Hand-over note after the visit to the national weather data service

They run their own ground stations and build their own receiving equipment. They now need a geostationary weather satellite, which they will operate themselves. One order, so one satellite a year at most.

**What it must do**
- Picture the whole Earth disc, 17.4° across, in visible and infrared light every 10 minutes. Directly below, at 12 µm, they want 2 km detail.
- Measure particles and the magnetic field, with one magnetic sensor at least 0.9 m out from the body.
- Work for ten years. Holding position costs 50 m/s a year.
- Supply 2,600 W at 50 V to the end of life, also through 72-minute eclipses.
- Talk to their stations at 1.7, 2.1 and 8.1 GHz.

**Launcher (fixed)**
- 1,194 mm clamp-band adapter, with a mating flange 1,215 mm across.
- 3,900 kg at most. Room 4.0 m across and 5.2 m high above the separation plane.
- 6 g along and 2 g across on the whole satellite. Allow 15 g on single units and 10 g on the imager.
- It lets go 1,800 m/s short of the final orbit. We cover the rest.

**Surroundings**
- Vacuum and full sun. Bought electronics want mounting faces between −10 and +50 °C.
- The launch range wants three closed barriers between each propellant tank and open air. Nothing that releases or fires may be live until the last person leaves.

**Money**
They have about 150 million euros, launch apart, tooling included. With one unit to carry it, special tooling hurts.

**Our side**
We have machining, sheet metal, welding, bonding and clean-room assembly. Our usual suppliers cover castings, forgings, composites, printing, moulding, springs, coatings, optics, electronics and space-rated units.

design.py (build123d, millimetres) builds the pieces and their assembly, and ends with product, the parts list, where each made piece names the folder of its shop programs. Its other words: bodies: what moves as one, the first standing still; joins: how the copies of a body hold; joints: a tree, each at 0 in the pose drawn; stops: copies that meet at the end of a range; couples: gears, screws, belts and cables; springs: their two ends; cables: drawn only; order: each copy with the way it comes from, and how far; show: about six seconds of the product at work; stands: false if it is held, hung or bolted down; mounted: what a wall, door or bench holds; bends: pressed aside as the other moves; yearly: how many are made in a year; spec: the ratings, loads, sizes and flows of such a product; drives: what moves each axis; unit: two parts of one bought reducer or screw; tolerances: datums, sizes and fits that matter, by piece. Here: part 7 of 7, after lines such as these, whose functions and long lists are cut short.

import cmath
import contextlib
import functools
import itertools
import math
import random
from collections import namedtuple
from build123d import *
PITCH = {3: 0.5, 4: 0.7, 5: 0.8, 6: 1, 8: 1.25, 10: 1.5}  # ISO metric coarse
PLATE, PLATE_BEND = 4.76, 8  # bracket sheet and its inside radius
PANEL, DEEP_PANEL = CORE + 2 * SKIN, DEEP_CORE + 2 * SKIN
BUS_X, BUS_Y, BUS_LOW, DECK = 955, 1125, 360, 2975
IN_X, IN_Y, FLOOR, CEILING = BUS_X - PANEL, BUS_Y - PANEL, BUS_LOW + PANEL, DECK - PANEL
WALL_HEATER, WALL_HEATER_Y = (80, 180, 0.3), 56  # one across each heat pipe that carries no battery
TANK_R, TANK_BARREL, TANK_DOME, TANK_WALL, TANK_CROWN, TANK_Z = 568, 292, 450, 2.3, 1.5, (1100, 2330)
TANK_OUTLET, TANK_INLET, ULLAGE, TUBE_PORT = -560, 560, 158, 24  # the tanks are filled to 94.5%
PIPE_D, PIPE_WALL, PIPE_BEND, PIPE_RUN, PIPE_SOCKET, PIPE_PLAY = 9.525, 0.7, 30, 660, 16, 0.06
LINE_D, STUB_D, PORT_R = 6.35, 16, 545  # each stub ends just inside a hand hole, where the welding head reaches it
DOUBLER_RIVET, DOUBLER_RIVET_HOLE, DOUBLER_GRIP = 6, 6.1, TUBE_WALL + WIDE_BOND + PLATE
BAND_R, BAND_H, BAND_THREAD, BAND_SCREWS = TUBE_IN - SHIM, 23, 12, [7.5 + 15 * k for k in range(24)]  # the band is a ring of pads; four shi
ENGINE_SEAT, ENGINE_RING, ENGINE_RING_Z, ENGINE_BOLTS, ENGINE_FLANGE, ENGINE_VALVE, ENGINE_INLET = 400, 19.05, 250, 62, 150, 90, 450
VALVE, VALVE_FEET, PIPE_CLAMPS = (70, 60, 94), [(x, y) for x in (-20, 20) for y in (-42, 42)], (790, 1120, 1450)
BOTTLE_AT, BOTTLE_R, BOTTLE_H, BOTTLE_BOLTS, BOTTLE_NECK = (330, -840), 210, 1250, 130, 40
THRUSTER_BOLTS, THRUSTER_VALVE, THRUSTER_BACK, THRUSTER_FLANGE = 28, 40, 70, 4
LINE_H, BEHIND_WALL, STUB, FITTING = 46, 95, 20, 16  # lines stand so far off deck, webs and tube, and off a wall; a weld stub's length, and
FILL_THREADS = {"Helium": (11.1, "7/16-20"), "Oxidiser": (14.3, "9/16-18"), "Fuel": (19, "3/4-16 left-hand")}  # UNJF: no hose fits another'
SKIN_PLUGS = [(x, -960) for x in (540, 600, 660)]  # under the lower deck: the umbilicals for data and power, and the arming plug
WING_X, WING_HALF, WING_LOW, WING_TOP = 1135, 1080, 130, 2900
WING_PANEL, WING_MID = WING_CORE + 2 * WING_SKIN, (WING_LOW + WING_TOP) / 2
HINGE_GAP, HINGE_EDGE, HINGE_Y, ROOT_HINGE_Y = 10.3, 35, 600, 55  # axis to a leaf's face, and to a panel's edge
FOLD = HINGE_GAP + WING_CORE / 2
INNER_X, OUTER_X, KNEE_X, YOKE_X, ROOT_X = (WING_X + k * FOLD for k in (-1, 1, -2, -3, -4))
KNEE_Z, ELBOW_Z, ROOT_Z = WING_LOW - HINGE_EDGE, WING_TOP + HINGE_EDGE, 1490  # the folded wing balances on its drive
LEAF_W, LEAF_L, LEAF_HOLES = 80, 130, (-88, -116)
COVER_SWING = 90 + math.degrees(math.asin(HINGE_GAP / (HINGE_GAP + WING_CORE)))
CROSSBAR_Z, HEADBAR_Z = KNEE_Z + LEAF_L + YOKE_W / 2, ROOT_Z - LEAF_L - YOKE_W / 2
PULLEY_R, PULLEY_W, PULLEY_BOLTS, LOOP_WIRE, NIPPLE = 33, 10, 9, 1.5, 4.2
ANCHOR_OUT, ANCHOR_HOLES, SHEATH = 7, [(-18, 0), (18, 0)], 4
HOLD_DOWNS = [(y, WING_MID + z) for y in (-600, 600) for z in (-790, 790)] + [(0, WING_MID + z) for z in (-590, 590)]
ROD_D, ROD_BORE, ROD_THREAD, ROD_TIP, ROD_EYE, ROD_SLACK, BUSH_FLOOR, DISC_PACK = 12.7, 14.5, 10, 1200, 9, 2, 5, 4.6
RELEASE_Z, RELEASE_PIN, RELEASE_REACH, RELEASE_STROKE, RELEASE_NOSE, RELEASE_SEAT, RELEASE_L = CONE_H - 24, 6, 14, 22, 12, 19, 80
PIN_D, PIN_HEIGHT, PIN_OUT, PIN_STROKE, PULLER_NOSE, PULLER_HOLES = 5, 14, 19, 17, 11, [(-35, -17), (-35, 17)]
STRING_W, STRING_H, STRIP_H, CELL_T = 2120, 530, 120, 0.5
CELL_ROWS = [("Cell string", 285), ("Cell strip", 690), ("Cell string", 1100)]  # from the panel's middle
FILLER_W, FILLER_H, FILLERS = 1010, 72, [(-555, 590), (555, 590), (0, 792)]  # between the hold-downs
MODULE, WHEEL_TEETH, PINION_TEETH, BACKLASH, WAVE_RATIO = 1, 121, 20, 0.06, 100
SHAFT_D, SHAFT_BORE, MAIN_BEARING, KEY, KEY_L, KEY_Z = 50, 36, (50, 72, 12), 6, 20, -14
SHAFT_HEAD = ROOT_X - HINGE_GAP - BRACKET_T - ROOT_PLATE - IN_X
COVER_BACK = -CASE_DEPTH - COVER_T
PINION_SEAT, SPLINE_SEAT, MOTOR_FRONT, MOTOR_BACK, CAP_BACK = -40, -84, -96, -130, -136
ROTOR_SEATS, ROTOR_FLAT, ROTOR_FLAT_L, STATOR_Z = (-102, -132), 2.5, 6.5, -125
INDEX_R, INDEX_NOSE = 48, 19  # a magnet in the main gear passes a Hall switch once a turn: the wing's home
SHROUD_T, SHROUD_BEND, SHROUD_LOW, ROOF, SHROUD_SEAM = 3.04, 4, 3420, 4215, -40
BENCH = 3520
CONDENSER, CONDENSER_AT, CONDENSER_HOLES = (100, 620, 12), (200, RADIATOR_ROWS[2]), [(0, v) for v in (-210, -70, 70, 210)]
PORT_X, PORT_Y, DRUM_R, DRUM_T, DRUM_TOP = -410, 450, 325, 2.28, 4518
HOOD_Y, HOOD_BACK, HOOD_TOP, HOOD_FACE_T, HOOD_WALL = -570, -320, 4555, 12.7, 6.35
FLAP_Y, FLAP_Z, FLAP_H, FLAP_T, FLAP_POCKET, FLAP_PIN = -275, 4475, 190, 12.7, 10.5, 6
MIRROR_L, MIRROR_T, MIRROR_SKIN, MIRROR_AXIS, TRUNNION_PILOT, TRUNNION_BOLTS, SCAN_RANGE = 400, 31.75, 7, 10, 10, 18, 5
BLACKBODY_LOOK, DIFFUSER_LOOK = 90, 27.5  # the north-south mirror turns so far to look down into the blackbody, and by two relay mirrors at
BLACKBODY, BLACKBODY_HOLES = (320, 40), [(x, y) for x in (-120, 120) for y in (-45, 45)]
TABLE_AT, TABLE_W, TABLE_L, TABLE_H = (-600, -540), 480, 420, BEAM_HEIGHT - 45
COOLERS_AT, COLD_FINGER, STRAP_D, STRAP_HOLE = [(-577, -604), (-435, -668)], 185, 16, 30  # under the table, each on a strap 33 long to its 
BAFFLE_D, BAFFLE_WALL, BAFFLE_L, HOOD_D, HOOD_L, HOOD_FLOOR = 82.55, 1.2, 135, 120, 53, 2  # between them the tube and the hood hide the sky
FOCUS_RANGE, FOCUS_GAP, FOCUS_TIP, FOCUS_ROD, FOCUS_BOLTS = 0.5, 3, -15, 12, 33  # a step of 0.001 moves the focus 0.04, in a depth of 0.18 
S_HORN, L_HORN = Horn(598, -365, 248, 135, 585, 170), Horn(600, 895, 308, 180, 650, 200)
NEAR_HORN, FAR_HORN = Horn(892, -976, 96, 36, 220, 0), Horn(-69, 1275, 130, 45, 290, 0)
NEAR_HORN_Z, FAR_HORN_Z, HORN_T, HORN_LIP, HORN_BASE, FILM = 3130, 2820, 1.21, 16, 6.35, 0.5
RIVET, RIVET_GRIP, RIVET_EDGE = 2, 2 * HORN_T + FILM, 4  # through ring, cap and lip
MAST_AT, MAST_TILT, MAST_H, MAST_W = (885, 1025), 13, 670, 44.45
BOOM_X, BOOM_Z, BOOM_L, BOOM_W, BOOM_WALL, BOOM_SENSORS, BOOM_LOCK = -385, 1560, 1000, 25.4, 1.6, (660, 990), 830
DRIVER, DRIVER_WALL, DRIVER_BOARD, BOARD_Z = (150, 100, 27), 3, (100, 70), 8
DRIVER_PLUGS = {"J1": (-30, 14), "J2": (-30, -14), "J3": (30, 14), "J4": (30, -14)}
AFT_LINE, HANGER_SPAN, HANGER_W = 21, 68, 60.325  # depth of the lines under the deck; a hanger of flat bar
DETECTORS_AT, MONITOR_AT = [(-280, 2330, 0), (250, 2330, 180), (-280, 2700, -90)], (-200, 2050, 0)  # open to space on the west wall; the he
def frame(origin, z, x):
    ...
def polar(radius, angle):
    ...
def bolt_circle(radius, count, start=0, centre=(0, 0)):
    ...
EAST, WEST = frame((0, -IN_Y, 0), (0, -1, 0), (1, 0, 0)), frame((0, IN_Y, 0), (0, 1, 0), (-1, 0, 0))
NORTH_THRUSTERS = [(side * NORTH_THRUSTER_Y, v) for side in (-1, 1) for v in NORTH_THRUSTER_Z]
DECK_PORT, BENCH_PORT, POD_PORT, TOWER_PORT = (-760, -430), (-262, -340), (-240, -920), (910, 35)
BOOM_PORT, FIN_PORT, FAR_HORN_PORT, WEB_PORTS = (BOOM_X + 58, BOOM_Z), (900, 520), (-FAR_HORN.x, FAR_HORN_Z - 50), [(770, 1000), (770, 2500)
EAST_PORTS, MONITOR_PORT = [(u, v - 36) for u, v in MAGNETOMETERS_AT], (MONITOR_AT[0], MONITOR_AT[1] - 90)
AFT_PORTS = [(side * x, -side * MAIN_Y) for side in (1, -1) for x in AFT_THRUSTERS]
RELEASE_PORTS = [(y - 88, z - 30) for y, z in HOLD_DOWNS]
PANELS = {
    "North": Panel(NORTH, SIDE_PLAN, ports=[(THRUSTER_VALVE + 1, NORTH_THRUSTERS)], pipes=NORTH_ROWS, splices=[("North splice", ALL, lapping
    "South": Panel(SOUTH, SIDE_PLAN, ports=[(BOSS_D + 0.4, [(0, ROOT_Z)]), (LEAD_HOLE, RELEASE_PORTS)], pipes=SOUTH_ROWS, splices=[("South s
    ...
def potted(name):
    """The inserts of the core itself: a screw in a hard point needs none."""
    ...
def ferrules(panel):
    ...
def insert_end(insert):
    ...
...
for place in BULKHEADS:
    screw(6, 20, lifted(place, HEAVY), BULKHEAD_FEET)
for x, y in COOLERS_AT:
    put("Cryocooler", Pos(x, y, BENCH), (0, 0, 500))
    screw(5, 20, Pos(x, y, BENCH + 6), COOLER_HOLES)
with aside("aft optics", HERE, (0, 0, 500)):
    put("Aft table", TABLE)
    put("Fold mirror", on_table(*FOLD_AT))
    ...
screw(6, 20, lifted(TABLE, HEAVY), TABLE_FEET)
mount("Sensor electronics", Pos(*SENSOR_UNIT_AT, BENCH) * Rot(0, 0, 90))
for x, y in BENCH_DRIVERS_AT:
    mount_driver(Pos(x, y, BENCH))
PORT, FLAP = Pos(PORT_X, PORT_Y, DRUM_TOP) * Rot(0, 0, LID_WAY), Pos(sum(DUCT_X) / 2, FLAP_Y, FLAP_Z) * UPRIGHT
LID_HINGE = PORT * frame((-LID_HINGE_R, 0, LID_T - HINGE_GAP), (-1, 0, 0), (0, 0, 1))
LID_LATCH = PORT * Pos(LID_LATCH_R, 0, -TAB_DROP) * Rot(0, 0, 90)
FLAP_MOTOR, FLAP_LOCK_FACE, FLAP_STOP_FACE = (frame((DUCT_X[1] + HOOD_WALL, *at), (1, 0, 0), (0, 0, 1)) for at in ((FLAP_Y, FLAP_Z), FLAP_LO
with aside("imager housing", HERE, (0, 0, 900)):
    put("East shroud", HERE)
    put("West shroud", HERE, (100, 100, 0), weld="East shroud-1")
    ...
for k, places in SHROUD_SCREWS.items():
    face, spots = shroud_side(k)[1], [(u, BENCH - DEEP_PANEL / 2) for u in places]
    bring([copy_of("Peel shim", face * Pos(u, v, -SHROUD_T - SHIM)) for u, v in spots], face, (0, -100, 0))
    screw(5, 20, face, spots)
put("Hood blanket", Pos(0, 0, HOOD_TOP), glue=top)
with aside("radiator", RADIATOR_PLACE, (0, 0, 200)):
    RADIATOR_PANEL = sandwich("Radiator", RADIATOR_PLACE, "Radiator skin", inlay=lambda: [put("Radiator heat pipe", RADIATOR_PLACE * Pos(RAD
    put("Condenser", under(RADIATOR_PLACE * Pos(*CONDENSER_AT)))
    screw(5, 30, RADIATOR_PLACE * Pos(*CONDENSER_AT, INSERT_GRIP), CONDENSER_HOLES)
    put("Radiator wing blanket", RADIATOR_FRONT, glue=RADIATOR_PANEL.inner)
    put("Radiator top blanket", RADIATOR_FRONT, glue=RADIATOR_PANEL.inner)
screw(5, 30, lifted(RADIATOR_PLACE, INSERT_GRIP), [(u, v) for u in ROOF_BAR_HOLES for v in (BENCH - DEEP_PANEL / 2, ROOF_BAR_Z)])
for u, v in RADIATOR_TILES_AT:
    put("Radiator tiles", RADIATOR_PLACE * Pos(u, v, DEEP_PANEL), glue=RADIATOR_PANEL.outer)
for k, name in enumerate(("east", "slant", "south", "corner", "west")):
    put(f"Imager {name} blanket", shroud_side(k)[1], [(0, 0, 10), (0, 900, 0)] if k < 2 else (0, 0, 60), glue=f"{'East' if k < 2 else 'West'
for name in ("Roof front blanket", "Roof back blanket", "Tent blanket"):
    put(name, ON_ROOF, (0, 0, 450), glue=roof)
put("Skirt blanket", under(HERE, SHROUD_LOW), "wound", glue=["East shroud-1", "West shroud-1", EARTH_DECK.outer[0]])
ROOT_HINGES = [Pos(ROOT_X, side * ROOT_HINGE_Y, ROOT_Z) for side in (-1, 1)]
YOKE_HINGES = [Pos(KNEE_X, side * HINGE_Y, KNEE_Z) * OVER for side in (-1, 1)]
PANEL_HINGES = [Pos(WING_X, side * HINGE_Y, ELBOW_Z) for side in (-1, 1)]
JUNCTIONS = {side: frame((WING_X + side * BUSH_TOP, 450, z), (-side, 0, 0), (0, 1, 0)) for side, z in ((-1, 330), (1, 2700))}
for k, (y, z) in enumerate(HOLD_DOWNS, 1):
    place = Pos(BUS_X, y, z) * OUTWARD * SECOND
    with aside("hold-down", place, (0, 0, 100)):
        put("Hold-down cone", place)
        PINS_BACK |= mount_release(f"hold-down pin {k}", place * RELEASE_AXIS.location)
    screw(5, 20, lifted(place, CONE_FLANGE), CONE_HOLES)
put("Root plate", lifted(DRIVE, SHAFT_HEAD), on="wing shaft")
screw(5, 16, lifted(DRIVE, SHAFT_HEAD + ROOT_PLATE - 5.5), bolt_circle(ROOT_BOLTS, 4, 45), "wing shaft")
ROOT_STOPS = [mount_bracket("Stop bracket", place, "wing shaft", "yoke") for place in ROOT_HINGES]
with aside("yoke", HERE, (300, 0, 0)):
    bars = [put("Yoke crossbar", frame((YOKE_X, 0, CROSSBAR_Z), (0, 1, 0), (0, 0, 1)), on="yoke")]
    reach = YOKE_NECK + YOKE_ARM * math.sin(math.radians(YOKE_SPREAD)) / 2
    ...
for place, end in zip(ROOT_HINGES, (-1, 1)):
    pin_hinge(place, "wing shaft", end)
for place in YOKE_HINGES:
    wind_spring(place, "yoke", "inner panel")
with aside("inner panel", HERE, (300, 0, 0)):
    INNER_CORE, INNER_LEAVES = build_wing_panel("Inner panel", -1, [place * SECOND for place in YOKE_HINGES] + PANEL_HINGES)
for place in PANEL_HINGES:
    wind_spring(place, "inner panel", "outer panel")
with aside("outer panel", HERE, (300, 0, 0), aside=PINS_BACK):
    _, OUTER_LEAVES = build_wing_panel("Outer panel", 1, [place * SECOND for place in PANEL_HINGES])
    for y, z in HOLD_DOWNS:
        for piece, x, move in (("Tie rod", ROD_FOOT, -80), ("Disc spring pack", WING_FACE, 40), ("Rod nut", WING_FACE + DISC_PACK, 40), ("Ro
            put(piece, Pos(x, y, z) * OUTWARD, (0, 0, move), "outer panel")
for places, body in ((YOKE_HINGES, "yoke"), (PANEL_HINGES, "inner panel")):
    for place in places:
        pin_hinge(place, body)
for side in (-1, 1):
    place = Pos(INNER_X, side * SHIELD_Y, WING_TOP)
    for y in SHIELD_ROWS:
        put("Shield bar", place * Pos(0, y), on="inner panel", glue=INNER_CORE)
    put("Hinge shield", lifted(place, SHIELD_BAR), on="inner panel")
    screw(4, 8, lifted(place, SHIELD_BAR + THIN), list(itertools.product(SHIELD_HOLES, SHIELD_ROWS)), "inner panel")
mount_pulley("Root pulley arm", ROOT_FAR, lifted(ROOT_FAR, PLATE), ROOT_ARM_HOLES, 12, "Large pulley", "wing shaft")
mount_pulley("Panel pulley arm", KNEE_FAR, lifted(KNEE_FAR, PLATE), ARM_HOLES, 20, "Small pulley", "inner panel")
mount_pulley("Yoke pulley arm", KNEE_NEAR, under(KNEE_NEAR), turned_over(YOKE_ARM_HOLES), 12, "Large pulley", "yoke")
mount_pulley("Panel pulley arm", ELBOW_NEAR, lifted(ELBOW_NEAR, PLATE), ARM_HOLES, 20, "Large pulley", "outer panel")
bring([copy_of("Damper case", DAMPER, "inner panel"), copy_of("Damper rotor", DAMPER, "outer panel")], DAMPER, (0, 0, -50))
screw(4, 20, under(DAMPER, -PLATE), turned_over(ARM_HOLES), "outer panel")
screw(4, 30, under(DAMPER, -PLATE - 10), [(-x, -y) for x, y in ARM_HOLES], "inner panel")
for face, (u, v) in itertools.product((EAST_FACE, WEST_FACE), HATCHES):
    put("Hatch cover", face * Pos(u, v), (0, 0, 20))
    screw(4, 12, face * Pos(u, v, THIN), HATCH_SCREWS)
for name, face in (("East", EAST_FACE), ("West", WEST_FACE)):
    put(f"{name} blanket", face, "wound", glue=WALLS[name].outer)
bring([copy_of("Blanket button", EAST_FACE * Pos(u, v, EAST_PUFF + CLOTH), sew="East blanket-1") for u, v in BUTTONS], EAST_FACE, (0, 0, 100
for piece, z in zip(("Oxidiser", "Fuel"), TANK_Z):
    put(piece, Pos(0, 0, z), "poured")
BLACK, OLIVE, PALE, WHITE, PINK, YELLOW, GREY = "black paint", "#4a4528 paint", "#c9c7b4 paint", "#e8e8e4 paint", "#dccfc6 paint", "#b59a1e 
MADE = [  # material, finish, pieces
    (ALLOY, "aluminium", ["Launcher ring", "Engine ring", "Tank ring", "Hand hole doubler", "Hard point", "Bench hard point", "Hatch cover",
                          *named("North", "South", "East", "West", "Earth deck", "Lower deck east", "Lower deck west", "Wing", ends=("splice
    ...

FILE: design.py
def thread(d, start, end, male=False, pitch=None):
    return {"male": male, "d": d, "pitch": pitch or PITCH[d], "from": list(start), "to": list(end)}


def bought(name, grams, finish="aluminium", material="aluminium", threads=()):
    return {"bought": name, "grams": grams, "finish": finish, "material": material, **({"threads": list(threads)} if threads else {})}


def core(name, finish):
    """Honeycomb weighs 50 kg a cubic metre, a potted insert 12 g, and a ferrule 0.2 g a mm of its size."""
    panel = PANELS[name]
    grams = panel_plan(panel).area * panel.core * 50e-6 + 12 * len(potted(name)) + sum(0.2 * d * len(spots) for d, spots in ferrules(panel))
    return bought(f"aluminium honeycomb core {panel.core} mm with potted inserts and PEEK cable ferrules, for the {name.lower()}", round(grams), finish,
                  threads=[thread(i.size, i.mouth, insert_end(i)) for i in potted(name) if not i.sunk])


REDUCER, WHEEL, PULLER = "strain wave reducer set, size 14, 100:1", "reaction wheel 68 Nms with brushless motor and driver, 50 V 2 A, 0.075 Nm, 6000 rpm", "pin puller actuator 28 V, 300 N pull, 500 N across the pin, with status switch"
RELEASE, FOCUSER = "pin puller actuator M12 x 1.25, 28 V, 1500 N pull, 6 mm dry-filmed pin for 8 kN in double shear, with status switch", "stepper linear actuator 28 V 0.2 A, 100 N, 1 mm stroke in steps of 0.001, self-locking, with driver"
SLIP_RING, DAMPER_UNIT, GEARMOTOR = "slip ring, 16 power rings 10 A and 12 signal rings", "rotary viscous damper 30 Nms/rad", "stepper gearmotor 28 V 0.3 A, 100:1, 2 Nm, with end switches"
BOUGHT = {
    **{f"Screw M{size}x{length}": {"bought": f"ISO4762 M{size}x{length}"} for size, length in SCREWS},
    **{f"{name} bearing {side} ring": {"bought": f"BEARING {code}"} for name, code in (("Pinion", 6001), ("Rotor", 688), ("Scan", 6804)) for side in ("inner", "outer")},
    **{f"Main bearing {side} ring": bought("angular contact ball bearing 71910, 50 x 72 x 12, of a preloaded back-to-back pair", 65, "steel", "steel") for side in ("inner", "outer")},
    **{name: bought(unit.sold_as, unit.kg * 1000, *(("titanium", "titanium") if name in FLUID_PANELS else (BLACK,))) for name, unit in UNITS.items()},
    **{f"{name} core": core(name, WHITE if "panel" in name else "silver" if name == "Radiator" else "gold") for name in PANELS},
    "Set screw": {"bought": "ISO4026 M4x5"}, "Pinion washer": {"bought": "ISO7093 M3"}, "Trunnion nut": {"bought": "ISO4035 M20x1"}, "Retaining ring": {"bought": "DIN6799 5"},
    "Case dowel": {"bought": "ISO2338 4x20"}, "Flap pivot": {"bought": "ISO2338 6x28"}, "Stop pin": {"bought": "ISO2338 5x30"}, "Latch washer": {"bought": "ISO7089 M4"},
    "Roof sleeve": bought("cable grommet sleeve for a 16 mm hole, 3 long", 0.3, "#b8a583 plastic", "PEEK"),
    "Peel shim": bought("laminated peel shim 6.4 x 12.5 x 1", 0.7, "stainless steel", "stainless steel"),
    "Band shim": bought("laminated peel shim strip 23 x 850, set in liquid shim", 40), "Tube sleeve": bought("flanged grommet for a 24 mm hole", 6, "#b8a583 plastic", "PEEK"),
    "Tie mount": bought("bonded cable tie mount 28 x 22", 2), "Edge clip": bought("spring edge clip for a 23 mm panel, 18 wide", 1, "black plastic", "PEEK"),
    "Sheath adjuster": bought("cable adjuster M5 with lock nut", 5, "stainless steel", "stainless steel", [thread(5, (0, 0, 0), (0, 0, -ADJUSTER_THREAD), True)]),
    **{f"{fluid} fill valve": bought(f"{fluid.lower()} fill and drain valve with cap, port {port} UNJF, {310 if fluid == 'Helium' else 22} bar", 90, "titanium", "titanium") for fluid, (_, port) in FILL_THREADS.items()},
    **{name: bought(f"miniature butt-{name.lower()} for 6.35 x 0.7 tube", 2 + len(arms), "titanium", "titanium") for name, arms in FITTINGS.items()},
    **{name: bought(f"spring clip for {tubes} on a bonded stand-off {height} high", grams, "#b8a583 plastic", "PEEK")
       for name, tubes, height, grams in (("Line clamp", "6.35 tube", LINE_H, 12), ("Twin clamp", "two 6.35 tubes", LINE_H, 22), ("Tall clamp", "two 6.35 tubes", BEHIND_WALL, 40))},
    "Blanket button": bought("blanket tufting button 12 mm", 0.4, "black plastic", "PEEK"), "Rivet": {"bought": f"RIVET {RIVET}x{RIVET_GRIP:g}", "finish": "aluminium"},
    "Doubler rivet": {"bought": f"RIVET {DOUBLER_RIVET}x{DOUBLER_GRIP:g}", "finish": "aluminium"},  # alloy 2117-T4
    "Wall heater": bought("foil heater 50 V 120 W with thermostats and thermal cut-out", 40, "#b5651d plastic", "polyimide"),
    "Retainer shim": bought("laminated peel shim 73 x 91 x 1, leaves of 0.025", 17, "stainless steel", "stainless steel"),
    "Wave spring": bought("bearing preload wave spring for a 16 mm bore, 2.8 free, 12 N at 1.5", 0.3, "stainless steel", "stainless steel"),
    "Isolation valve": bought("propellant isolation unit: pyrotechnic valve, latch valve 28 V and filter, 22 bar", 1100, "titanium", "titanium"),
    "Pipe clamp": bought("spring clip for 9.525 tube on a bonded stand-off", 30, "#b8a583 plastic", "PEEK"),
    "Umbilical socket": bought("umbilical separation connector with dust cap", 45), "Arming plug": bought("arming plug in its socket", 45),
    "Radiator heat pipe": bought("dual-bore ammonia heat pipe 25.4 x 50.8 x 1800", 1900),
    "Condenser": bought("loop heat pipe condenser plate, two circuits, 400 W", 1800, threads=[thread(5, (x, y, 0), (x, y, CONDENSER[2])) for x, y in CONDENSER_HOLES]),
    "Radiator tiles": bought("optical solar reflector tiles, 380 x 1080", 200, "chrome", "glass"),
    "Key": bought("parallel key DIN 6885 A 6 x 6 x 20", 5, "steel", "steel"), "Hub key": bought("parallel key DIN 6885 A 2 x 2 x 10", 0.3, "steel", "steel"),
    "Lock nut": bought("lock nut KM10, M50 x 1.5", 120, "steel", "steel", [thread(SHAFT_D, (0, 0, 0), (0, 0, 11), pitch=1.5)]),
    "Junction box": bought("junction box with blocking diodes, 100 V 80 A", 140),
    "Heat pipe": bought("ammonia heat pipe 12.7 x 12.7 x 2000", 620),
    "Mirror tiles": bought("optical solar reflector tiles, 380 x 1150", 210, "chrome", "glass"),
    # cells of 30%, packed to 90%, are rated as they are hot and after ten years, at 80% of new
    **{name: bought(f"triple-junction solar cell strings under cover glass, {width} x {height}, 60 V {watts} W", grams, "#141a33 plastic", "glass") for name, width, height, watts, grams in (
        ("Cell string", STRING_W, STRING_H, 330, 1500), ("Cell strip", STRING_W, STRIP_H, 75, 340), ("Cell filler", FILLER_W, FILLER_H, 21, 100))},
    "Tank": bought("titanium propellant tank 894 l, 22 bar, blanketed, with foil heaters 50 V 20 W, thermostats and thermal cut-outs", 52000, "titanium", "titanium",
                   [thread(6, *(spot(radial(angle, 0, BAND_R).location, z=z) for z in (0, -BAND_THREAD))) for angle in BAND_SCREWS]),
    "Oxidiser": bought("MON-3 oxidiser, 845 l", 1215000, "#8a4b1e plastic", "liquid"), "Fuel": bought("monomethylhydrazine fuel, 845 l", 735000, "clear", "liquid"),
    "Helium bottle": bought("carbon-wrapped titanium helium bottle 140 l, 310 bar, filled", 34000, BLACK, "titanium", [thread(5, (x, y, 0), (x, y, 14)) for x, y in bolt_circle(BOTTLE_BOLTS, 4, 45)]),
    "Main engine": bought("bipropellant apogee engine 400 N with valves, valve heater 50 V 10 W, thermostats and thermal cut-out", 4300, "titanium", "titanium", [thread(6, (x, y, 0), (x, y, -10)) for x, y in bolt_circle(ENGINE_BOLTS, 4)]),
    "Thruster": bought("bipropellant thruster 10 N with valves, valve heater 50 V 4 W, thermostats and thermal cut-out", 650, "titanium", "titanium"),
    "Reaction wheel case": bought(WHEEL, 3200, BLACK), "Reaction wheel rotor": bought(WHEEL, 5300, "steel", "steel"),
    "Star tracker": bought("star tracker head with baffle", 2000, BLACK), "Sun sensor": bought("coarse sun sensor", 120),
    "Command antenna": bought("S-band helix antenna", 450, BLACK),
    **{name: bought(f"coaxial to circular waveguide launcher, {band} GHz, 50 ohm", grams) for name, band, grams in (("Horn feed", 8.1, 30), ("S horn feed", 2.1, 270), ("L horn feed", 1.7, 420))},
    "Fluxgate": bought("three-axis fluxgate magnetometer", 110), "Cryocooler": bought("pulse-tube cryocooler 60 K, 170 W, with loop heat pipe evaporator and insulated cold strap", 6500),
    "Beam splitter": bought("dichroic beam splitter on its mount", 180, "clear", "glass"), "Diffuser": bought("fused silica solar diffuser 130 x 100", 145, WHITE, "glass"),
    "Flexspline": bought(REDUCER, 25, "steel", "steel"), "Circular spline": bought(REDUCER, 42, "steel", "steel"), "Wave generator": bought(REDUCER, 35, "steel", "steel"),
    "Stepper stator": bought("frameless stepper motor 1.8 degrees, 28 V 0.2 A, 0.06 Nm", 150, "copper", "steel"), "Stepper rotor": bought("frameless stepper motor 1.8 degrees, 28 V 0.2 A, 0.06 Nm", 65, "steel", "steel"),
    "Step encoder": bought("optical encoder, 200 lines", 22, "black plastic"), "Step disc": bought("optical encoder, 200 lines", 3),
    "Slip ring stator": bought(SLIP_RING, 520), "Slip ring rotor": bought(SLIP_RING, 260, "brass", "brass"),
    "Scan stator": bought("frameless two-pole limited-angle torque motor, 110 degrees, 28 V 1.5 A, 0.5 Nm peak", 330, "copper", "steel"), "Scan rotor": bought("frameless two-pole limited-angle torque motor, 110 degrees, 28 V 1.5 A, 0.5 Nm peak", 190, "steel", "steel"),
    "Scan reader": bought("optical encoder, 21 bits", 85, "black plastic"), "Scan disc": bought("optical encoder, 21 bits", 50),
    "Flap motor": bought(GEARMOTOR, 210), "Flap motor shaft": bought(GEARMOTOR, 10, "steel", "steel"),
    "Pin puller case": bought(PULLER, 75, "brass"), "Pin puller pin": bought(PULLER, 8, "steel", "steel"),
    "Release puller case": bought(RELEASE, 110, "stainless steel", "stainless steel", [thread(RELEASE_NOSE, (0, 0, RELEASE_SEAT), (0, 0, 9), True, 1.25)]), "Release puller pin": bought(RELEASE, 15, "steel", "steel"),
    "Disc spring pack": bought("disc springs DIN 2093 A 20 x 10.2, two nested pairs, pressed to 3 kN", 8, "brass", "steel"), "Rod nut": {"bought": "ISO4032 M10", "finish": "brass"},
    "Focus actuator case": bought(FOCUSER, 260), "Focus actuator rod": bought(FOCUSER, 45, "steel", "steel", [thread(6, (0, 0, -FOCUS_GAP - HOOD_FLOOR), (0, 0, FOCUS_TIP), True)]),
    "Blackbody": bought("calibration blackbody 320 x 320 with platinum thermometers", 8000, BLACK, threads=[thread(6, (x, y, 0), (x, y, 12)) for x, y in BLACKBODY_HOLES]),
    "Index sensor": bought("Hall switch M5, 5 V", 6, "stainless steel", "stainless steel", [thread(5, (0, 0, 0), (0, 0, INDEX_NOSE), True)]), "Index magnet": bought("samarium-cobalt magnet 4 x 3", 0.3, "steel", "steel"),
    "Damper case": bought(DAMPER_UNIT, 240), "Damper rotor": bought(DAMPER_UNIT, 70),
}
PIECES = {name: {"folder": name.lower().replace(" ", "_").replace("-", "_"), "material": material, "finish": finish} for material, finish, names in MADE for name in names} | BOUGHT
PIECES["Cover leaf"]["folder"] = PIECES["Hinge leaf"]["folder"]
PIECES["Relay mirror"]["folder"] = PIECES["Tertiary mirror"]["folder"]
PIECES["Tie rod"]["threads"] = [thread(ROD_THREAD, (0, 0, ROD_L), (0, 0, ROD_SHOULDER + 4), True)]
PIECES["Rod cap"]["threads"] = [thread(ROD_THREAD, (0, 0, 0), (0, 0, ROD_CAP_THREAD))]
PIECES["Hold-down cone"]["threads"] = [thread(RELEASE_NOSE, (RELEASE_SEAT, 0, RELEASE_Z), (ROD_BORE / 2, 0, RELEASE_Z), pitch=1.25)]
PIECES["Duct side"]["threads"] = [thread(RELEASE_NOSE, (*FLAP_LOCK_AT, HOOD_WALL), (*FLAP_LOCK_AT, 0), pitch=1.25)]
PIECES["Latch spring"]["flexible"] = True
for name in ("Hood side", "Hood wing", "Hood top"):
    PIECES[name]["inside"] = BLACK


def hinge(name, on, moves, place, axis, **more):
    return {"name": name, "type": "hinge", "on": on, "moves": moves, "at": spot(place), "axis": way(place, *axis), **more}


OPENING, SPINDLE = (0, -1, 0), (0, 0, 1)
WING_FREE = {name: puller.stroke for name, puller in PULLERS.items() if name.startswith("hold-down")}
WING_TORQUE = round(0.06 * WAVE_RATIO * WHEEL_TEETH / PINION_TEETH * 0.6)  # the stepper, through its gears at 60%
JOINTS = [
    hinge("wing drive", "bus", "wing shaft", DRIVE, SPINDLE, after={**WING_FREE, "root hinge": 90}),
    hinge("pinion", "bus", "pinion", MOTOR, SPINDLE),
    hinge("drive rotor", "bus", "drive rotor", MOTOR, SPINDLE),
    # the three wing hinges and the boom's open once and latch; their springs open them only weightless or on an offloading rig
    hinge("root hinge", "wing shaft", "yoke", ROOT_HINGES[0], OPENING, range=[0, 90], after=WING_FREE),
    hinge("yoke hinge", "yoke", "inner panel", YOKE_HINGES[0], OPENING, range=[0, 180]),
    hinge("panel hinge", "inner panel", "outer panel", PANEL_HINGES[0], OPENING, range=[0, 180]),
    *[hinge(name, "bus", name, place, SPINDLE, range=[-low, SCAN_RANGE]) for (name, place), low in zip(SCANNERS.items(), (BLACKBODY_LOOK, SCAN_RANGE))],
    hinge("port cover", "bus", "port cover", LID_HINGE, OPENING, range=[0, COVER_SWING], after={"cover pin": PIN_STROKE}),
    hinge("calibration cover", "bus", "flap", FLAP, (1, 0, 0), range=[0, 90], after={"flap pin": RELEASE_STROKE}),
    hinge("boom hinge", "bus", "boom", BOOM_HINGE, OPENING, range=[0, 90], after={"boom pin": PIN_STROKE}),
    *[hinge(name, "bus", name, place, SPINDLE) for name, (place, _) in WHEELS.items()],
    {"name": "focus", "type": "slide", "on": "bus", "moves": "secondary", "at": spot(SECONDARY), "axis": way(SECONDARY, z=1), "range": [-FOCUS_RANGE, FOCUS_RANGE]},
    *[{"name": name, "type": "slide", "on": "bus", "moves": name, "at": puller.at, "axis": puller.back, "range": [0, puller.stroke]} for name, puller in PULLERS.items()],
]
STOPS = [("root hinge", 0, "Panel bush-1", "Hold-down cone-1"), ("root hinge", 90, ROOT_LEAVES[0], ROOT_STOPS[0]), ("yoke hinge", 180, INNER_LEAVES[0], YOKE_LEAVES[0]),
         ("panel hinge", 180, OUTER_LEAVES[0], INNER_LEAVES[2]), ("port cover", 0, "Lid-1", "Drum-1"), ("port cover", COVER_SWING, LID_LEAF, LID_STOP),
         ("boom hinge", 0, "Latch tab-1", WALLS["East"].outer[1]), ("boom hinge", 90, BOOM_LEAF, BOOM_STOP), ("calibration cover", 0, "Flap-1", FLAP_STOP_PIN),
         *[("focus", side * FOCUS_RANGE, *FOCUS_DRIVE) for side in (-1, 1)],
         *[(name, end, *puller.pair) for name, puller in PULLERS.items() for end in (0, puller.stroke)]]
DRIVES = [
    {"joint": "wing drive", "by": ["Stepper stator-1", "Stepper rotor-1"], "rated": WING_TORQUE, "peak": WING_TORQUE, "speed": 0.27},
    *[{"joint": name, "by": [f"Scan stator-{k}", f"Scan rotor-{k}"], "rated": 0.25, "peak": 0.5, "speed": 60} for k, name in enumerate(("east-west mirror", "north-south mirror"), 1)],
    {"joint": "calibration cover", "by": ["Flap motor-1", "Flap motor shaft-1"], "rated": 2, "peak": 2, "speed": 10},
    *[{"joint": name, "by": pair, "rated": 0.075, "peak": 0.075, "speed": 36000} for name, (_, pair) in WHEELS.items()],
    {"joint": "focus", "by": FOCUS_DRIVE, "rated": 100, "peak": 100, "speed": 0.5},
    *[{"joint": name, "by": puller.pair, "rated": puller.newtons, "peak": puller.newtons, "speed": 100} for name, puller in PULLERS.items()],
]

# ================================================================ cables
POWER, SIGNAL, FIRING, COAX = "#d9d4c7 plastic", "white plastic", "#c9701c plastic", "#7f93b8 plastic"
RACEWAY = 635  # the harness runs in the planes x = +-RACEWAY, between the units and the tube


def cable(d, finish, *route, on="bus", sweep=6):
    """Through the corners of route, each rounded over sweep diameters; a name in it says which body carries the rest."""
    corners = []
    for item in route:
        item = item(d) if callable(item) else item
        if isinstance(item, str):
            on = item
        else:
            corners += [(on, Vector(*p)) for p in (item if isinstance(item[0], (list, tuple)) else [item])]
    through = []
    for k, ((first, a), (second, b)) in enumerate(zip(corners, corners[1:])):
        ahead, bend = (b - a).normalized(), min(sweep * d, (b - a).length * 0.49)
        for body, p in ((first, a + ahead * bend * (k > 0)), (second, b - ahead * bend * (k < len(corners) - 2))):
            through.append([body, [round(v, 1) for v in p], [round(v, 3) for v in ahead]])
    return {"d": d, "finish": finish, "through": through}

def copy_at(name):
    piece, _, number = name.rpartition("-")
    return PLACES[piece][int(number) - 1]


def rising(place, x, y, z, rise):
    return [spot(place, x, y, z), spot(place, x, y, z + rise)]


def socket(name, pin=0, rise=None):
    """Out of a unit's socket; in the bus, as far as the raceway."""
    place, height = copy_at(name), UNITS[name.rpartition("-")[0]].height
    return rising(place, pin, 0, height, rise or abs(abs(spot(place, z=height)[0]) - RACEWAY))


def plug(driver, name, rise):
    return rising(PLACES["Driver case"][driver], *DRIVER_PLUGS[name], BOARD_Z + 14, rise)


LANES = {}


def lane(port, d):
    """The next free place in one of the webs' ports, from its middle outward: (distance from the axis, z)."""
    taken, (reach, z) = LANES.setdefault(port, []), WEB_PORTS[port[-1]]
    u, v = polar(math.sqrt((sum(taken) + (d + 1) ** 2) / math.pi) * bool(taken), 137.5 * len(taken))
    taken.append((d + 1) ** 2)
    return reach + u, z + v


def across(x, y, high):
    """Through the north or south web, from the side where y has the sign given: across(1, -1) is the south web from the east."""
    def route(d):
        reach, z = lane(("x", x, high), d)
        return [(x * r, side * y * 80, z) for r, side in ((RACEWAY, 1), (reach, 1), (reach, -1), (RACEWAY, -1))]

    return route


def round_tube(x, y, high):
    """Through the east or west web, from the side where x has the sign given."""
    def route(d):
        reach, z = lane(("y", y, high), d)
        return [(side * x * RACEWAY, y * reach, z) for side in (1, -1)]

    return route


def between(start, end):
    """From one bay to another by the nearer ports; the bottle stands before the east web's lower one."""
    (x0, y0), (x1, y1) = ((math.copysign(1, p[0]), math.copysign(1, p[1])) for p in (start, end))
    high = start[2] + end[2] > sum(z for _, z in WEB_PORTS)
    if x0 == x1:
        return [across(x0, y0, high)] * (y0 != y1)
    if y0 == y1:
        return [round_tube(x0, y0, high or y0 < 0)]
    return [across(x0, y0, high), round_tube(x0, y1, high)] if y0 < 0 else [round_tube(x0, y0, high), across(x1, y0, high)]


def to_unit(d, finish, route, name, pin):
    """On from the end of route to a unit in the bus."""
    end = socket(name, pin)
    return cable(d, finish, route, *between(route[-1], end[-1]), end[::-1])


def link(d, finish, first, second, pins=(8, -8)):
    return to_unit(d, finish, socket(first, pins[0]), second, pins[1])


def chain(d, finish, units, pin):
    return [link(d, finish, first, second, (pin, -pin)) for first, second in zip(units, units[1:])]


def under_deck(x, y, top=DECK + HORN_BASE - 22):
    return [(x, y, top), (x, y, CEILING - 70)]


def inside_east(u, v, out):
    return [spot(EAST, u, v, PANEL + out), spot(EAST, u, v, -45)]


BETWEEN_PANELS = {side: WING_X + side * (BUSH_TOP - 6) for side in (-1, 1)}


def elbow_harness():
    (_, y, top), (_, _, low), back, front = spot(JUNCTIONS[1]), spot(JUNCTIONS[-1]), *BETWEEN_PANELS.values()
    return cable(8, POWER, (front, y + 20, top + 30), (front, y + 20, WING_TOP + 15), (front + 12, y + 20, ELBOW_Z + 65), "inner panel", (back - 12, y - 60, ELBOW_Z + 65),
                 (back, y - 60, WING_TOP + 15), (back, y - 60, low + 200), (back, y, low + 100), (back, y, low + 30), on="outer panel")


def root_harness():
    (_, y, low), back, front = spot(JUNCTIONS[-1]), BETWEEN_PANELS[-1], KNEE_X + 1
    return cable(10, POWER, (back, y - 30, low - 30), (back, y - 30, KNEE_Z - 50), "yoke", (front - 20, y - 110, KNEE_Z - 50), (front, y - 90, CROSSBAR_Z - 60), (front, y + 10, 480),
                 (front, 0, HEADBAR_Z - 40), (front, 0, ROOT_Z), "wing shaft", spot(DRIVE, z=SHAFT_HEAD), spot(DRIVE, z=SHAFT_END + 18), on="inner panel")


def to_junction(side, z, k):
    """From a panel's lit face at the height z, round its west edge, to the k-th terminal of its junction box."""
    (_, y, to_z), back, riser = spot(JUNCTIONS[side], 40, 4.5 * k - 25), WING_X + side * (BUSH_TOP - 3), 900 + 8 * k
    return [(WING_X + side * (FOLD + WING_PANEL / 2 + 3), WING_HALF + 12, z), (back, WING_HALF + 12, z), (back, riser, z), (back, riser, to_z), (back, y, to_z)]


def release_tail(name):
    return rising(copy_at(PULLERS[name].pair[0]), 0, 0, RELEASE_L, 25)


def hold_down_lead(k):
    """From a release puller, in through the south wall."""
    y, z = RELEASE_PORTS[k]
    return [*release_tail(f"hold-down pin {k + 1}"), (BUS_X + 60, y, z), (RACEWAY, y, z)]


def string_lead(side, k, z):
    return cable(3, POWER, (WING_X + side * (FOLD + WING_PANEL / 2 + 1.6), STRING_W / 2, z), to_junction(side, z, k), on="outer panel" if side > 0 else "inner panel")


def filler_jumper(side, end, y, z):
    """From a filler to the strip beside it."""
    x, edge = WING_X + side * (FOLD + WING_PANEL / 2 + CELL_T + 0.6), math.copysign(1, CELL_ROWS[1][1] - z)
    return cable(1.2, "silver", *[(x, y, WING_MID + end * (z + edge * (FILLER_H / 2 + out))) for out in (-6, 12)], on="outer panel" if side > 0 else "inner panel")


def sheath(k, start):
    """Along the yoke, between its k-th pair of adjusters, from start up each of them."""
    top, low = PLACES["Sheath adjuster"][k::2]
    return cable(SHEATH, "black plastic", *[spot(top, z=start), spot(top, z=120), (low.position.X, HINGE_Y - 40, low.position.Z + 120), spot(low, z=120), spot(low, z=start)][::2 * k - 1], on="yoke", sweep=20)


def turnbuckle(side):
    place = frame(((WING_X + KNEE_X) / 2 + side * PULLEY_R, -WING_HALF - PLATE - PULLEY_W / 2, WING_MID), (WING_X - KNEE_X, 0, ELBOW_Z - KNEE_Z), (0, 1, 0))
    return cable(6, "stainless steel", rising(place, 0, 0, 35 * side, -70 * side), on="inner panel")


def wire_loop(top, low, on, runs):  # on each pulley the wire takes one and a half turns and has its nipple in the cross hole
    """Round two pulleys, each (copy, radius, body, and the angle at which the wire meets it); on carries its runs."""
    def wrap(side, name, radius, body, start=180):
        x, y, z = spot(copy_at(name), z=PULLEY_W / 2)
        return [[body if angle == 90 else on, [round(x + u * radius, 2), round(y, 2), round(z + v * radius, 2)], [round(v, 3), 0, round(-u, 3)]]
                for angle in range(start, -1, -15) for u, v in [polar(side, angle)]]

    over, below = wrap(1, *top), wrap(-1, *low)
    return {"d": LOOP_WIRE, "finish": "steel", "through": over + runs[0] + below + runs[1] + over[:1]}


def cup_lead(k, rise):
    return rising(PLACES["Scan cup"][k], CUP_LEAD, 0, SCAN_NUT - 1, 20 + rise)


def to_imager(off):
    (x, y), (u, v) = DECK_PORT, BENCH_PORT
    return [(x + off, y, CEILING - 90), (x + off, y, DECK + 150), (u, v + off, DECK + 150), (u, v + off, BENCH + 300)]


def on_drum(angle, z):
    x, y = polar(DRUM_R + 8, angle)
    return PORT_X + x, PORT_Y + y, z


def from_imager(route, off):
    """On from the end of route, in the imager, down into the bus."""
    return [*route, *to_imager(off)[::-1], (-RACEWAY, DECK_PORT[1], CEILING - 90)]


def from_thruster(k):
    """From the back of a thruster's valve, beside its two lines, into the bay."""
    place, beside = PLACES["Thruster"][k], 13
    x, y, z = spot(place, z=-THRUSTER_BACK)
    if k < len(AFT_PORTS):
        port = AFT_PORTS[k][1]
        return [*[(x + beside, *at) for at in ((y, z), (y, BUS_LOW - AFT_LINE), (port, BUS_LOW - AFT_LINE), (port, 900))], (math.copysign(RACEWAY, x), port, 1400)]
    if k < len(AFT_PORTS) + len(NORTH_THRUSTERS):
        return [(x, y, z + beside), (-RACEWAY, y, z + beside)]
    inward = spot(place, z=-2 * THRUSTER_BACK - STUB)[1]
    return [(x, y, z + beside), (x, inward, z + beside), (math.copysign(RACEWAY, x), inward, z + 200)]


def from_west_wall(route, port):
    x, y, z = spot(WEST, *port, -60)
    return [*route, (x, y, z), (math.copysign(RACEWAY, x), y, z)]


def from_cooler(k, start, level, x=0):
    """From a point on a cooler out at the aft table's west end, and up."""
    u, v = COOLERS_AT[k]
    west_end = TABLE_AT[1] + TABLE_L / 2 + 25
    return [(u, v + start[0], BENCH + start[1]), *[(u, v + start[0], BENCH + level)] * (level != start[1]), (u + x, west_end, BENCH + level), (u + x, west_end, OVER_BENCH + 30)]


BATTERIES = [f"Battery module-{k}" for k in (1, 2, 3, 4, 5, 10, 9, 8, 7, 6)]
OVER_BENCH = BENCH + 300
SHARED = ["Imager electronics-1", "Release unit-1"]  # each has a prime and a spare input
PAIRED = ["Transponder", "Actuator unit", "Computer", "Gyro unit", "Cooler electronics", "Data radio", "Amplifier"]
OUTLETS = {"Power distributor-1": [f"{name}-1" for name in PAIRED] + SHARED + ["Space weather unit-1", "Pressure panel-1", "Propellant panel-1"],
           "Power distributor-2": [f"{name}-2" for name in PAIRED] + SHARED + ["Data radio-3", "Data radio-4", "Amplifier-3"]}
FIRED = [*map(hold_down_lead, range(len(HOLD_DOWNS))),
         [spot(BOOM_LATCH, -62, 0, PIN_HEIGHT), *inside_east(BOOM_X, BOOM_Z + BOOM_LOCK + 74, PIN_HEIGHT)],
         from_imager([*release_tail("flap pin"), (*ROOF_PORTS[0], ROOF + 60), (*ROOF_PORTS[0], ROOF - 60)], -22),
         *[[spot(place, VALVE[0] / 2, 18, 40), spot(place, VALVE[0], 18, 40), spot(place, VALVE[0], 18, 600)] for place in PLACES["Isolation valve"]]]
COVER_LEAD = [*[spot(LID_LATCH, x, 0, PIN_HEIGHT) for x in (-62, -105)], *[on_drum(*at) for at in ((-4, 4440), (-4, 4305), (-14, 4305), (-14, 4430), (-26, 4430), (-30, 4320), (-42, 4262))],
              (*ROOF_PORTS[1], ROOF + 22), (*ROOF_PORTS[1], ROOF - 60), (BENCH_PORT[0], BENCH_PORT[1] + 100, OVER_BENCH + 200)]
SPACE_WEATHER = [*[[*socket(f"Magnetoresistive sensor-{k}", 0, 22), *inside_east(u, v, 44), (math.copysign(RACEWAY, u), 45 - IN_Y, v)] for k, (u, v) in enumerate(EAST_PORTS, 1)],
                 *[from_west_wall([*socket(f"Particle detector-{k}", 0, 15), spot(top, 0, -85, 75), spot(foot, 0, -85, 60), spot(foot, z=60)], at[:2]) for k, ((foot, top), at) in enumerate(zip(DETECTORS, DETECTORS_AT), 1)],
                 from_west_wall([*socket("Charging monitor-1", 0, 20), spot(WEST_FACE, *MONITOR_PORT, 65)], MONITOR_PORT)]
# Rail 60 V, 66 A when new: cell strings > the junction box of each panel > elbow and root harness > slip ring > power regulator.
# Rail 41 V, 70 A in eclipse: ten battery modules in series <> power regulator.
# Rail 50 V, 52 A: regulator > each distributor by a loom of its own > each unit from an outlet of its own, the primes from distributor 1 and the spares from distributor 2.
#   Wheel motors (2 A, own drivers and Hall sensors), latch valves, thrusters and engine run from the actuator units, and the coolers from their electronics.
# Rail 50 V, 23 A with the payload off: distributors > wall, battery and tank heaters. The heaters of fluid panels, thrusters and engine have their cores in these units' looms.
# Rail 28 V, 6 A: distributor > J1 of driver 1, whose J3 and J4 feed the wing stepper (0.2 A); imager electronics > J1 of driver 2 (J3, J4: scan motors, 1.5 A) and driver 3 (flap stepper, 0.3 A);
#   sensor electronics > focus actuator (0.2 A).
# Rail 28 V, 3.5 A pulse: release unit > arming plug > release unit > both pyrotechnic valves, and the pin pullers of wing, boom, port cover and flap. With the plug out, none can fire.
# On the ground the umbilicals reach the regulator (charging, battery relay) and a computer.
# There is no stop button: the arming plug under the lower deck and the distributors' current limiters cut the drives.
# Inputs: step encoder, index sensor, trackers and sun sensors > computers; scan encoders, blackbody and focal planes > sensor electronics; magnetometers and detectors > space weather unit. J2 of each driver takes its commands.
# Radio: both command antennas > coupler 1 > both transponders; radios 1 and 2 > amplifiers 1 and 2 > coupler 2 > far horn; radio 4 > amplifier 3 > L horn; S horn and near horn > radio 3.
CABLES = [
    elbow_harness(), root_harness(),
    *[to_unit(2.5, FIRING, route, "Release unit-1", 5 * k - 55) for k, route in enumerate(FIRED)],
    to_unit(6, FIRING, from_imager(COVER_LEAD, 23), "Release unit-1", 50),
    *[string_lead(side, k, WING_MID + end * z) for side in (-1, 1) for k, (end, (_, z)) in enumerate(itertools.product((-1, 1), CELL_ROWS))],
    *[filler_jumper(side, end, *at) for side, end, at in itertools.product((-1, 1), (-1, 1), FILLERS)],
    *[sheath(k, ADJUSTER_SOCKET) for k in (0, 1)],
    wire_loop(("Large pulley-1", PULLEY_R, "wing shaft", 195), ("Small pulley-1", PULLEY_R / 2, "inner panel"), "yoke", [sheath(k, -ADJUSTER_THREAD)["through"] for k in (1, 0)]),
    wire_loop(("Large pulley-3", PULLEY_R, "outer panel"), ("Large pulley-2", PULLEY_R, "yoke"), "inner panel", [turnbuckle(side)["through"] for side in (1, -1)]),
    *[turnbuckle(side) for side in (1, -1)],
    cable(10, POWER, rising(DRIVE, -8, 0, SLIP_RING_END, -40), spot(DRIVE, -120, 0, SLIP_RING_END - 40), (RACEWAY, -300, ROOT_Z), socket("Power regulator-1", 18)[::-1]),
    to_unit(2.5, SIGNAL, rising(DRIVE, -INDEX_R, 0, COVER_BACK - 8, -240), "Computer-1", 13),
    link(10, POWER, "Power regulator-1", BATTERIES[0], (6, -8)), link(10, POWER, BATTERIES[-1], "Power regulator-1", (8, -6)), *chain(10, POWER, BATTERIES, 8),
    link(3, POWER, "Power distributor-2", BATTERIES[0], (60, -20)), link(3, POWER, BATTERIES[-1], "Power distributor-1", (20, 60)), *chain(3, POWER, BATTERIES, 20),  # heaters and thermistors
    *[link(10, POWER, "Power regulator-1", name, (-18, -90)) for name in OUTLETS],
    *[link(4, POWER, name, unit, (6 * k - 78, 5 * n - 4)) for n, (name, units) in enumerate(OUTLETS.items()) for k, unit in enumerate(units)],
    *[to_unit(3, POWER, rising(place, WALL_HEATER[0] / 2 - 8, 0, 8, IN_X - RACEWAY - 8), f"Power distributor-{1 + (place.position.X > 0)}", 10 + 5 * k) for k, place in enumerate(PLACES["Wall heater"])],
    cable(4, POWER, socket("Power distributor-2"), plug(0, "J1", 270)[::-1]),
    to_unit(4, SIGNAL, plug(0, "J2", 270), "Computer-1", 0),
    *[cable(1.6, POWER, plug(0, name, 190), rising(MOTOR, side, MOTOR_LEAD[0][1], STATOR_Z, -85)[::-1]) for name, side in (("J3", 0.9), ("J4", -0.9))],
    to_unit(3, SIGNAL, rising(MOTOR, 0, 0, CAP_BACK - 14, -150), "Computer-1", 18),
    *[to_unit(5, POWER, [*rising(place, 60, 0, 0, -30), *rising(foot, 60, side * 175, 90, 390)], "Actuator unit-1", 7 * k + 10)
      for k, (place, foot, side) in enumerate(zip(PLACES["Reaction wheel case"], PLACES["Wheel bracket"], (1, -1, -1, 1, 1)))],
    *[to_unit(5, SIGNAL, [*rising(top, 0, 0, 0, -25), *rising(foot, 0, 0, 40, -130), (-RACEWAY, 500 + 12 * k, 2500)], "Computer-1", -20 + 2 * k) for k, (foot, top) in enumerate(TRACKERS)],

    *[cable(2.5, SIGNAL, rising(TOWER * Plane.YZ.location, y, z, 0, -35), under_deck(TOWER_PORT[0], TOWER_PORT[1] + y / 12, DECK + 60), (RACEWAY, 200, 2850), round_tube(1, 1, 1), socket("Actuator unit-2", y / 3)[::-1]) for y, z in SUN_SENSORS],
    cable(2.5, SIGNAL, rising(FIN_TOP, 0, 0, 0, -25), spot(FIN, 70, 34, 90), inside_east(*FIN_PORT, 30), (RACEWAY, -IN_Y + 45, 1400), round_tube(1, -1, 1), socket("Computer-2", 18)[::-1]),
    cable(5, COAX, under_deck(*S_HORN[:2]), socket("Data radio-3", 18)[::-1]), cable(5, COAX, under_deck(*L_HORN[:2]), socket("Amplifier-3", 18)[::-1]),
    cable(5, COAX, under_deck(*NEAR_HORN[:2], NEAR_HORN_Z + HORN_T - 22), (RACEWAY, -900, CEILING - 70), socket("Data radio-3", -18)[::-1]),
    cable(5, COAX, (*FAR_HORN[:2], FAR_HORN_Z + HORN_T - 22), (*FAR_HORN[:2], FAR_HORN_PORT[1]), spot(WEST, *FAR_HORN_PORT, -80), socket("Antenna coupler-2", 0)[::-1]),
    cable(5, COAX, rising(MAST_TOP, 0, 0, 0, -20), under_deck(*MAST_AT, DECK + 20), (RACEWAY, 1000, CEILING - 70), round_tube(1, 1, 1), socket("Antenna coupler-1", 18)[::-1]),
    cable(5, COAX, rising(AFT_ANTENNA, 0, 0, 0, -520), (-RACEWAY, 400, 900), socket("Antenna coupler-1", -18)[::-1]),
    link(5, COAX, "Antenna coupler-1", "Transponder-1", (6, -18)), link(5, COAX, "Antenna coupler-1", "Transponder-2", (-6, -18)),
    *[link(5, COAX, f"Data radio-{radio}", f"Amplifier-{amplifier}", pins=(18, -18)) for radio, amplifier in ((1, 1), (2, 2), (4, 3))],
    *[link(5, COAX, f"Amplifier-{k}", "Antenna coupler-2", pins=(18, 36 * k - 54)) for k in (1, 2)],
    *[to_unit(3, SIGNAL, route, "Space weather unit-1", 7 * k - 22) for k, route in enumerate(SPACE_WEATHER)],
    *[cable(2.5, SIGNAL, rising(place, 20, 0, PLATE, -14 - 5 * k), spot(BOOM_FRONT, 20, LEAF_L + 30, -9 - 5 * k), spot(BOOM_FRONT, 56, 90, 10 - 5 * k), "bus", spot(BOOM_FRONT, 56 + 4 * k, -30, 10),
            inside_east(BOOM_PORT[0] - 2 + 4 * k, BOOM_PORT[1], 30), socket("Space weather unit-1", 22 - 4 * k)[::-1], on="boom") for k, place in enumerate(PLACES["Sensor plate"])],
    cable(6, POWER, socket("Imager interface unit-1", 0, 50), (*POD_PORT, DECK + 530), (*POD_PORT, CEILING - 70), socket("Imager electronics-1", 20)[::-1]),
    *[cable(d, finish, socket(unit, pin), (-RACEWAY, DECK_PORT[1], CEILING - 90), to_imager(off), end[::-1]) for d, finish, unit, pin, off, end in (
        (8, SIGNAL, "Imager electronics-1", 10, 0, socket("Sensor electronics-1", 18, 100)),
        (4, POWER, "Imager electronics-1", 2, 8, plug(1, "J1", 280)), (4, POWER, "Imager electronics-1", -16, -8, plug(2, "J1", 280)),
        *[(5, POWER, f"Cooler electronics-{k + 1}", 18, 16 - 32 * k, from_cooler(k, (125, 62), 62, 45)) for k in range(len(COOLERS_AT))])],
    *[cable(3, SIGNAL, socket("Sensor electronics-1", 4 * k, 80), plug(k, "J2", 260)[::-1]) for k in (1, 2)],
    *[cable(3, SIGNAL, socket(f"Focal plane-{k + 1}", 0, 60), socket("Sensor electronics-1", -4 * k, 160)[::-1]) for k in range(3)],
    cable(3, SIGNAL, *[spot(copy_at("Blackbody-1"), 0, -BLACKBODY[0] / 2 - out, 15) for out in (SOCKET, 60)], (PORT_X + 230, PORT_Y - 150, BENCH + 460), socket("Sensor electronics-1", -12, 260)[::-1]),
    cable(2.5, POWER, plug(1, "J3", 520), cup_lead(1, 30)[::-1]), cable(2.5, POWER, plug(1, "J4", 240), cup_lead(3, 60)[::-1]),
    cable(2.5, POWER, rising(SECONDARY, 0, 0, FOCUS_END, 15), spot(SECONDARY, *polar(60, 210), FOCUS_END), spot(SECONDARY, *polar(190, 210), 20), (-520, 130, BENCH + 300), socket("Sensor electronics-1", 22, 120)[::-1]),
    cable(2.5, SIGNAL, cup_lead(0, 22), (-520, 160, BENCH + 20), (-370, 160, BENCH + 20), (-370, 30, BENCH + 280), socket("Sensor electronics-1", -17, 60)[::-1]),
    cable(2.5, SIGNAL, cup_lead(2, 25), spot(PLACES["Scan cup"][2], 280, 0, CUP_END + 25), socket("Sensor electronics-1", -22, 340)[::-1]),
    *[cable(2.5, POWER, plug(2, name, 400), (ROOF_PORTS[0][0], ROOF_PORTS[0][1] + side, ROOF - 60), (ROOF_PORTS[0][0], ROOF_PORTS[0][1] + side, FLAP_Z - 40), rising(FLAP_MOTOR, 0, -side, 70, 20)[::-1]) for name, side in (("J3", 3), ("J4", -3))],
    *[cable(STRAP_D, "copper", rising(Pos(x, y, BENCH), 0, 0, COLD_FINGER, TABLE_H - COLD_FINGER)) for x, y in COOLERS_AT],  # cold straps
    *[cable(d, "aluminium", route[:-1], (*route[-1][:2], z), rising(copy_at("Condenser-1"), 2 * off, CONDENSER_AT[1] - z, CONDENSER[2], 60)[::-1])  # loop heat pipes: vapour out, liquid back
      for k, z in enumerate((OVER_BENCH + 170, OVER_BENCH + 200)) for d, run, off in ((6.35, 70, 10), (3.2, 105, -10)) for route in [from_cooler(k, (run, 112), 165 + 2 * off, off)]],
    *[to_unit(3, POWER, [spot(place, VALVE[0] / 2, -18, 40), spot(place, VALVE[0], -18, 40), spot(place, VALVE[0], -18, 600)], "Actuator unit-1", 48 + 5 * k) for k, place in enumerate(PLACES["Isolation valve"])],  # latch valves
    *[to_unit(2.5, POWER, rising(radial(45, z + port, 222).location, 0, 0, 0, 676), name, 70) for z, port, name in zip(TANK_Z, (TANK_INLET, TANK_OUTLET), OUTLETS)],  # tank heaters
    *[to_unit(d, finish, [(x, y, BUS_LOW + 28), (x, y, 1000)], name, pin) for (x, y), (d, finish, name, pin) in zip(SKIN_PLUGS, (
        (5, SIGNAL, "Computer-1", -12), (8, POWER, "Power regulator-1", 0), (5, FIRING, "Release unit-1", 30)))],
    *[to_unit(2.5, POWER, from_thruster(k), "Actuator unit-2", 4 * k + 10) for k in range(len(PLACES["Thruster"]))],
    to_unit(3, POWER, rising(radial(225, ENGINE_INLET, ENGINE_VALVE / 2).location, 0, 0, 0, 655), "Actuator unit-2", -30),
]
product = {
    "name": "Geostationary weather satellite",
    "yearly": 1,
    "pieces": PIECES,
    "bodies": BODIES,
    "joins": JOINS,
    "joints": JOINTS,
    "stops": [{"joint": joint, "at": at, "between": pair} for joint, at, *pair in STOPS],
    "couples": [{"follows": "pinion", "drive": "wing drive", "ratio": -WHEEL_TEETH / PINION_TEETH, "between": ["Pinion-1", "Main gear-1"]},
                {"follows": "drive rotor", "drive": "pinion", "ratio": -WAVE_RATIO, "between": ["Wave generator-1", "Flexspline-1"], "unit": True},
                {"follows": "yoke hinge", "drive": "root hinge", "ratio": 2, "cable": True},
                {"follows": "panel hinge", "drive": "yoke hinge", "ratio": 1, "cable": True}],
    "springs": SPRINGS,
    "bends": list(LATCHES.values()),
    "drives": DRIVES,
    "cables": CABLES,
    "order": ORDER,
    "tolerances": {"together": [["Stave", "Hand hole doubler"]]},  # each doubler is reamed with its stave while the tube is bare, and is pinned by two of its holes for riveting
    "show": [{"move": {name: puller.stroke for name, puller in PULLERS.items()}, "seconds": 0.4},
             {"move": {"root hinge": 90}, "seconds": 2.2},
             {"move": {"wing drive": 40, "boom hinge": 90, "port cover": COVER_SWING, "calibration cover": 90, "north-south mirror": -BLACKBODY_LOOK, "focus": FOCUS_RANGE}, "seconds": 1.4},
             {"move": {"wing drive": 70, "north-south mirror": -DIFFUSER_LOOK, "east-west mirror": 0, "focus": 0, **{name: 360 for name in WHEELS}}, "seconds": 0.6, "steady": True},
             {"move": {"wing drive": 100, **{name: -SCAN_RANGE for name in SCANNERS}, **{name: 720 for name in WHEELS}}, "seconds": 0.6, "steady": True},
             {"move": {"wing drive": 140, "east-west mirror": SCAN_RANGE, "north-south mirror": 0, **{name: 1200 for name in WHEELS}}, "seconds": 0.8, "steady": True},
             {"move": {"wing drive": 180, "east-west mirror": -SCAN_RANGE, "north-south mirror": SCAN_RANGE, "calibration cover": 0, **{name: 1680 for name in WHEELS}}, "seconds": 0.8, "steady": True}],
    "stands": False,
    "mounted": ["Launcher ring-1"],
    "spec": {"size": [2300, 2900, 4600], "grams": 3500000, "volts": 50, "watts": 2600,
             "flows": [{"of": liquid, "bar": 22, "bore": 7, "in": spot(turn, PORT_R - PIPE_SOCKET + 5, 0, z + TANK_OUTLET), "out": spot(turn, ENGINE_PIPE[0] + 5, 0, ENGINE_INLET)}
                       for liquid, z, turn in zip(("MON-3 oxidiser", "monomethylhydrazine"), TANK_Z, FEEDS)]},
}
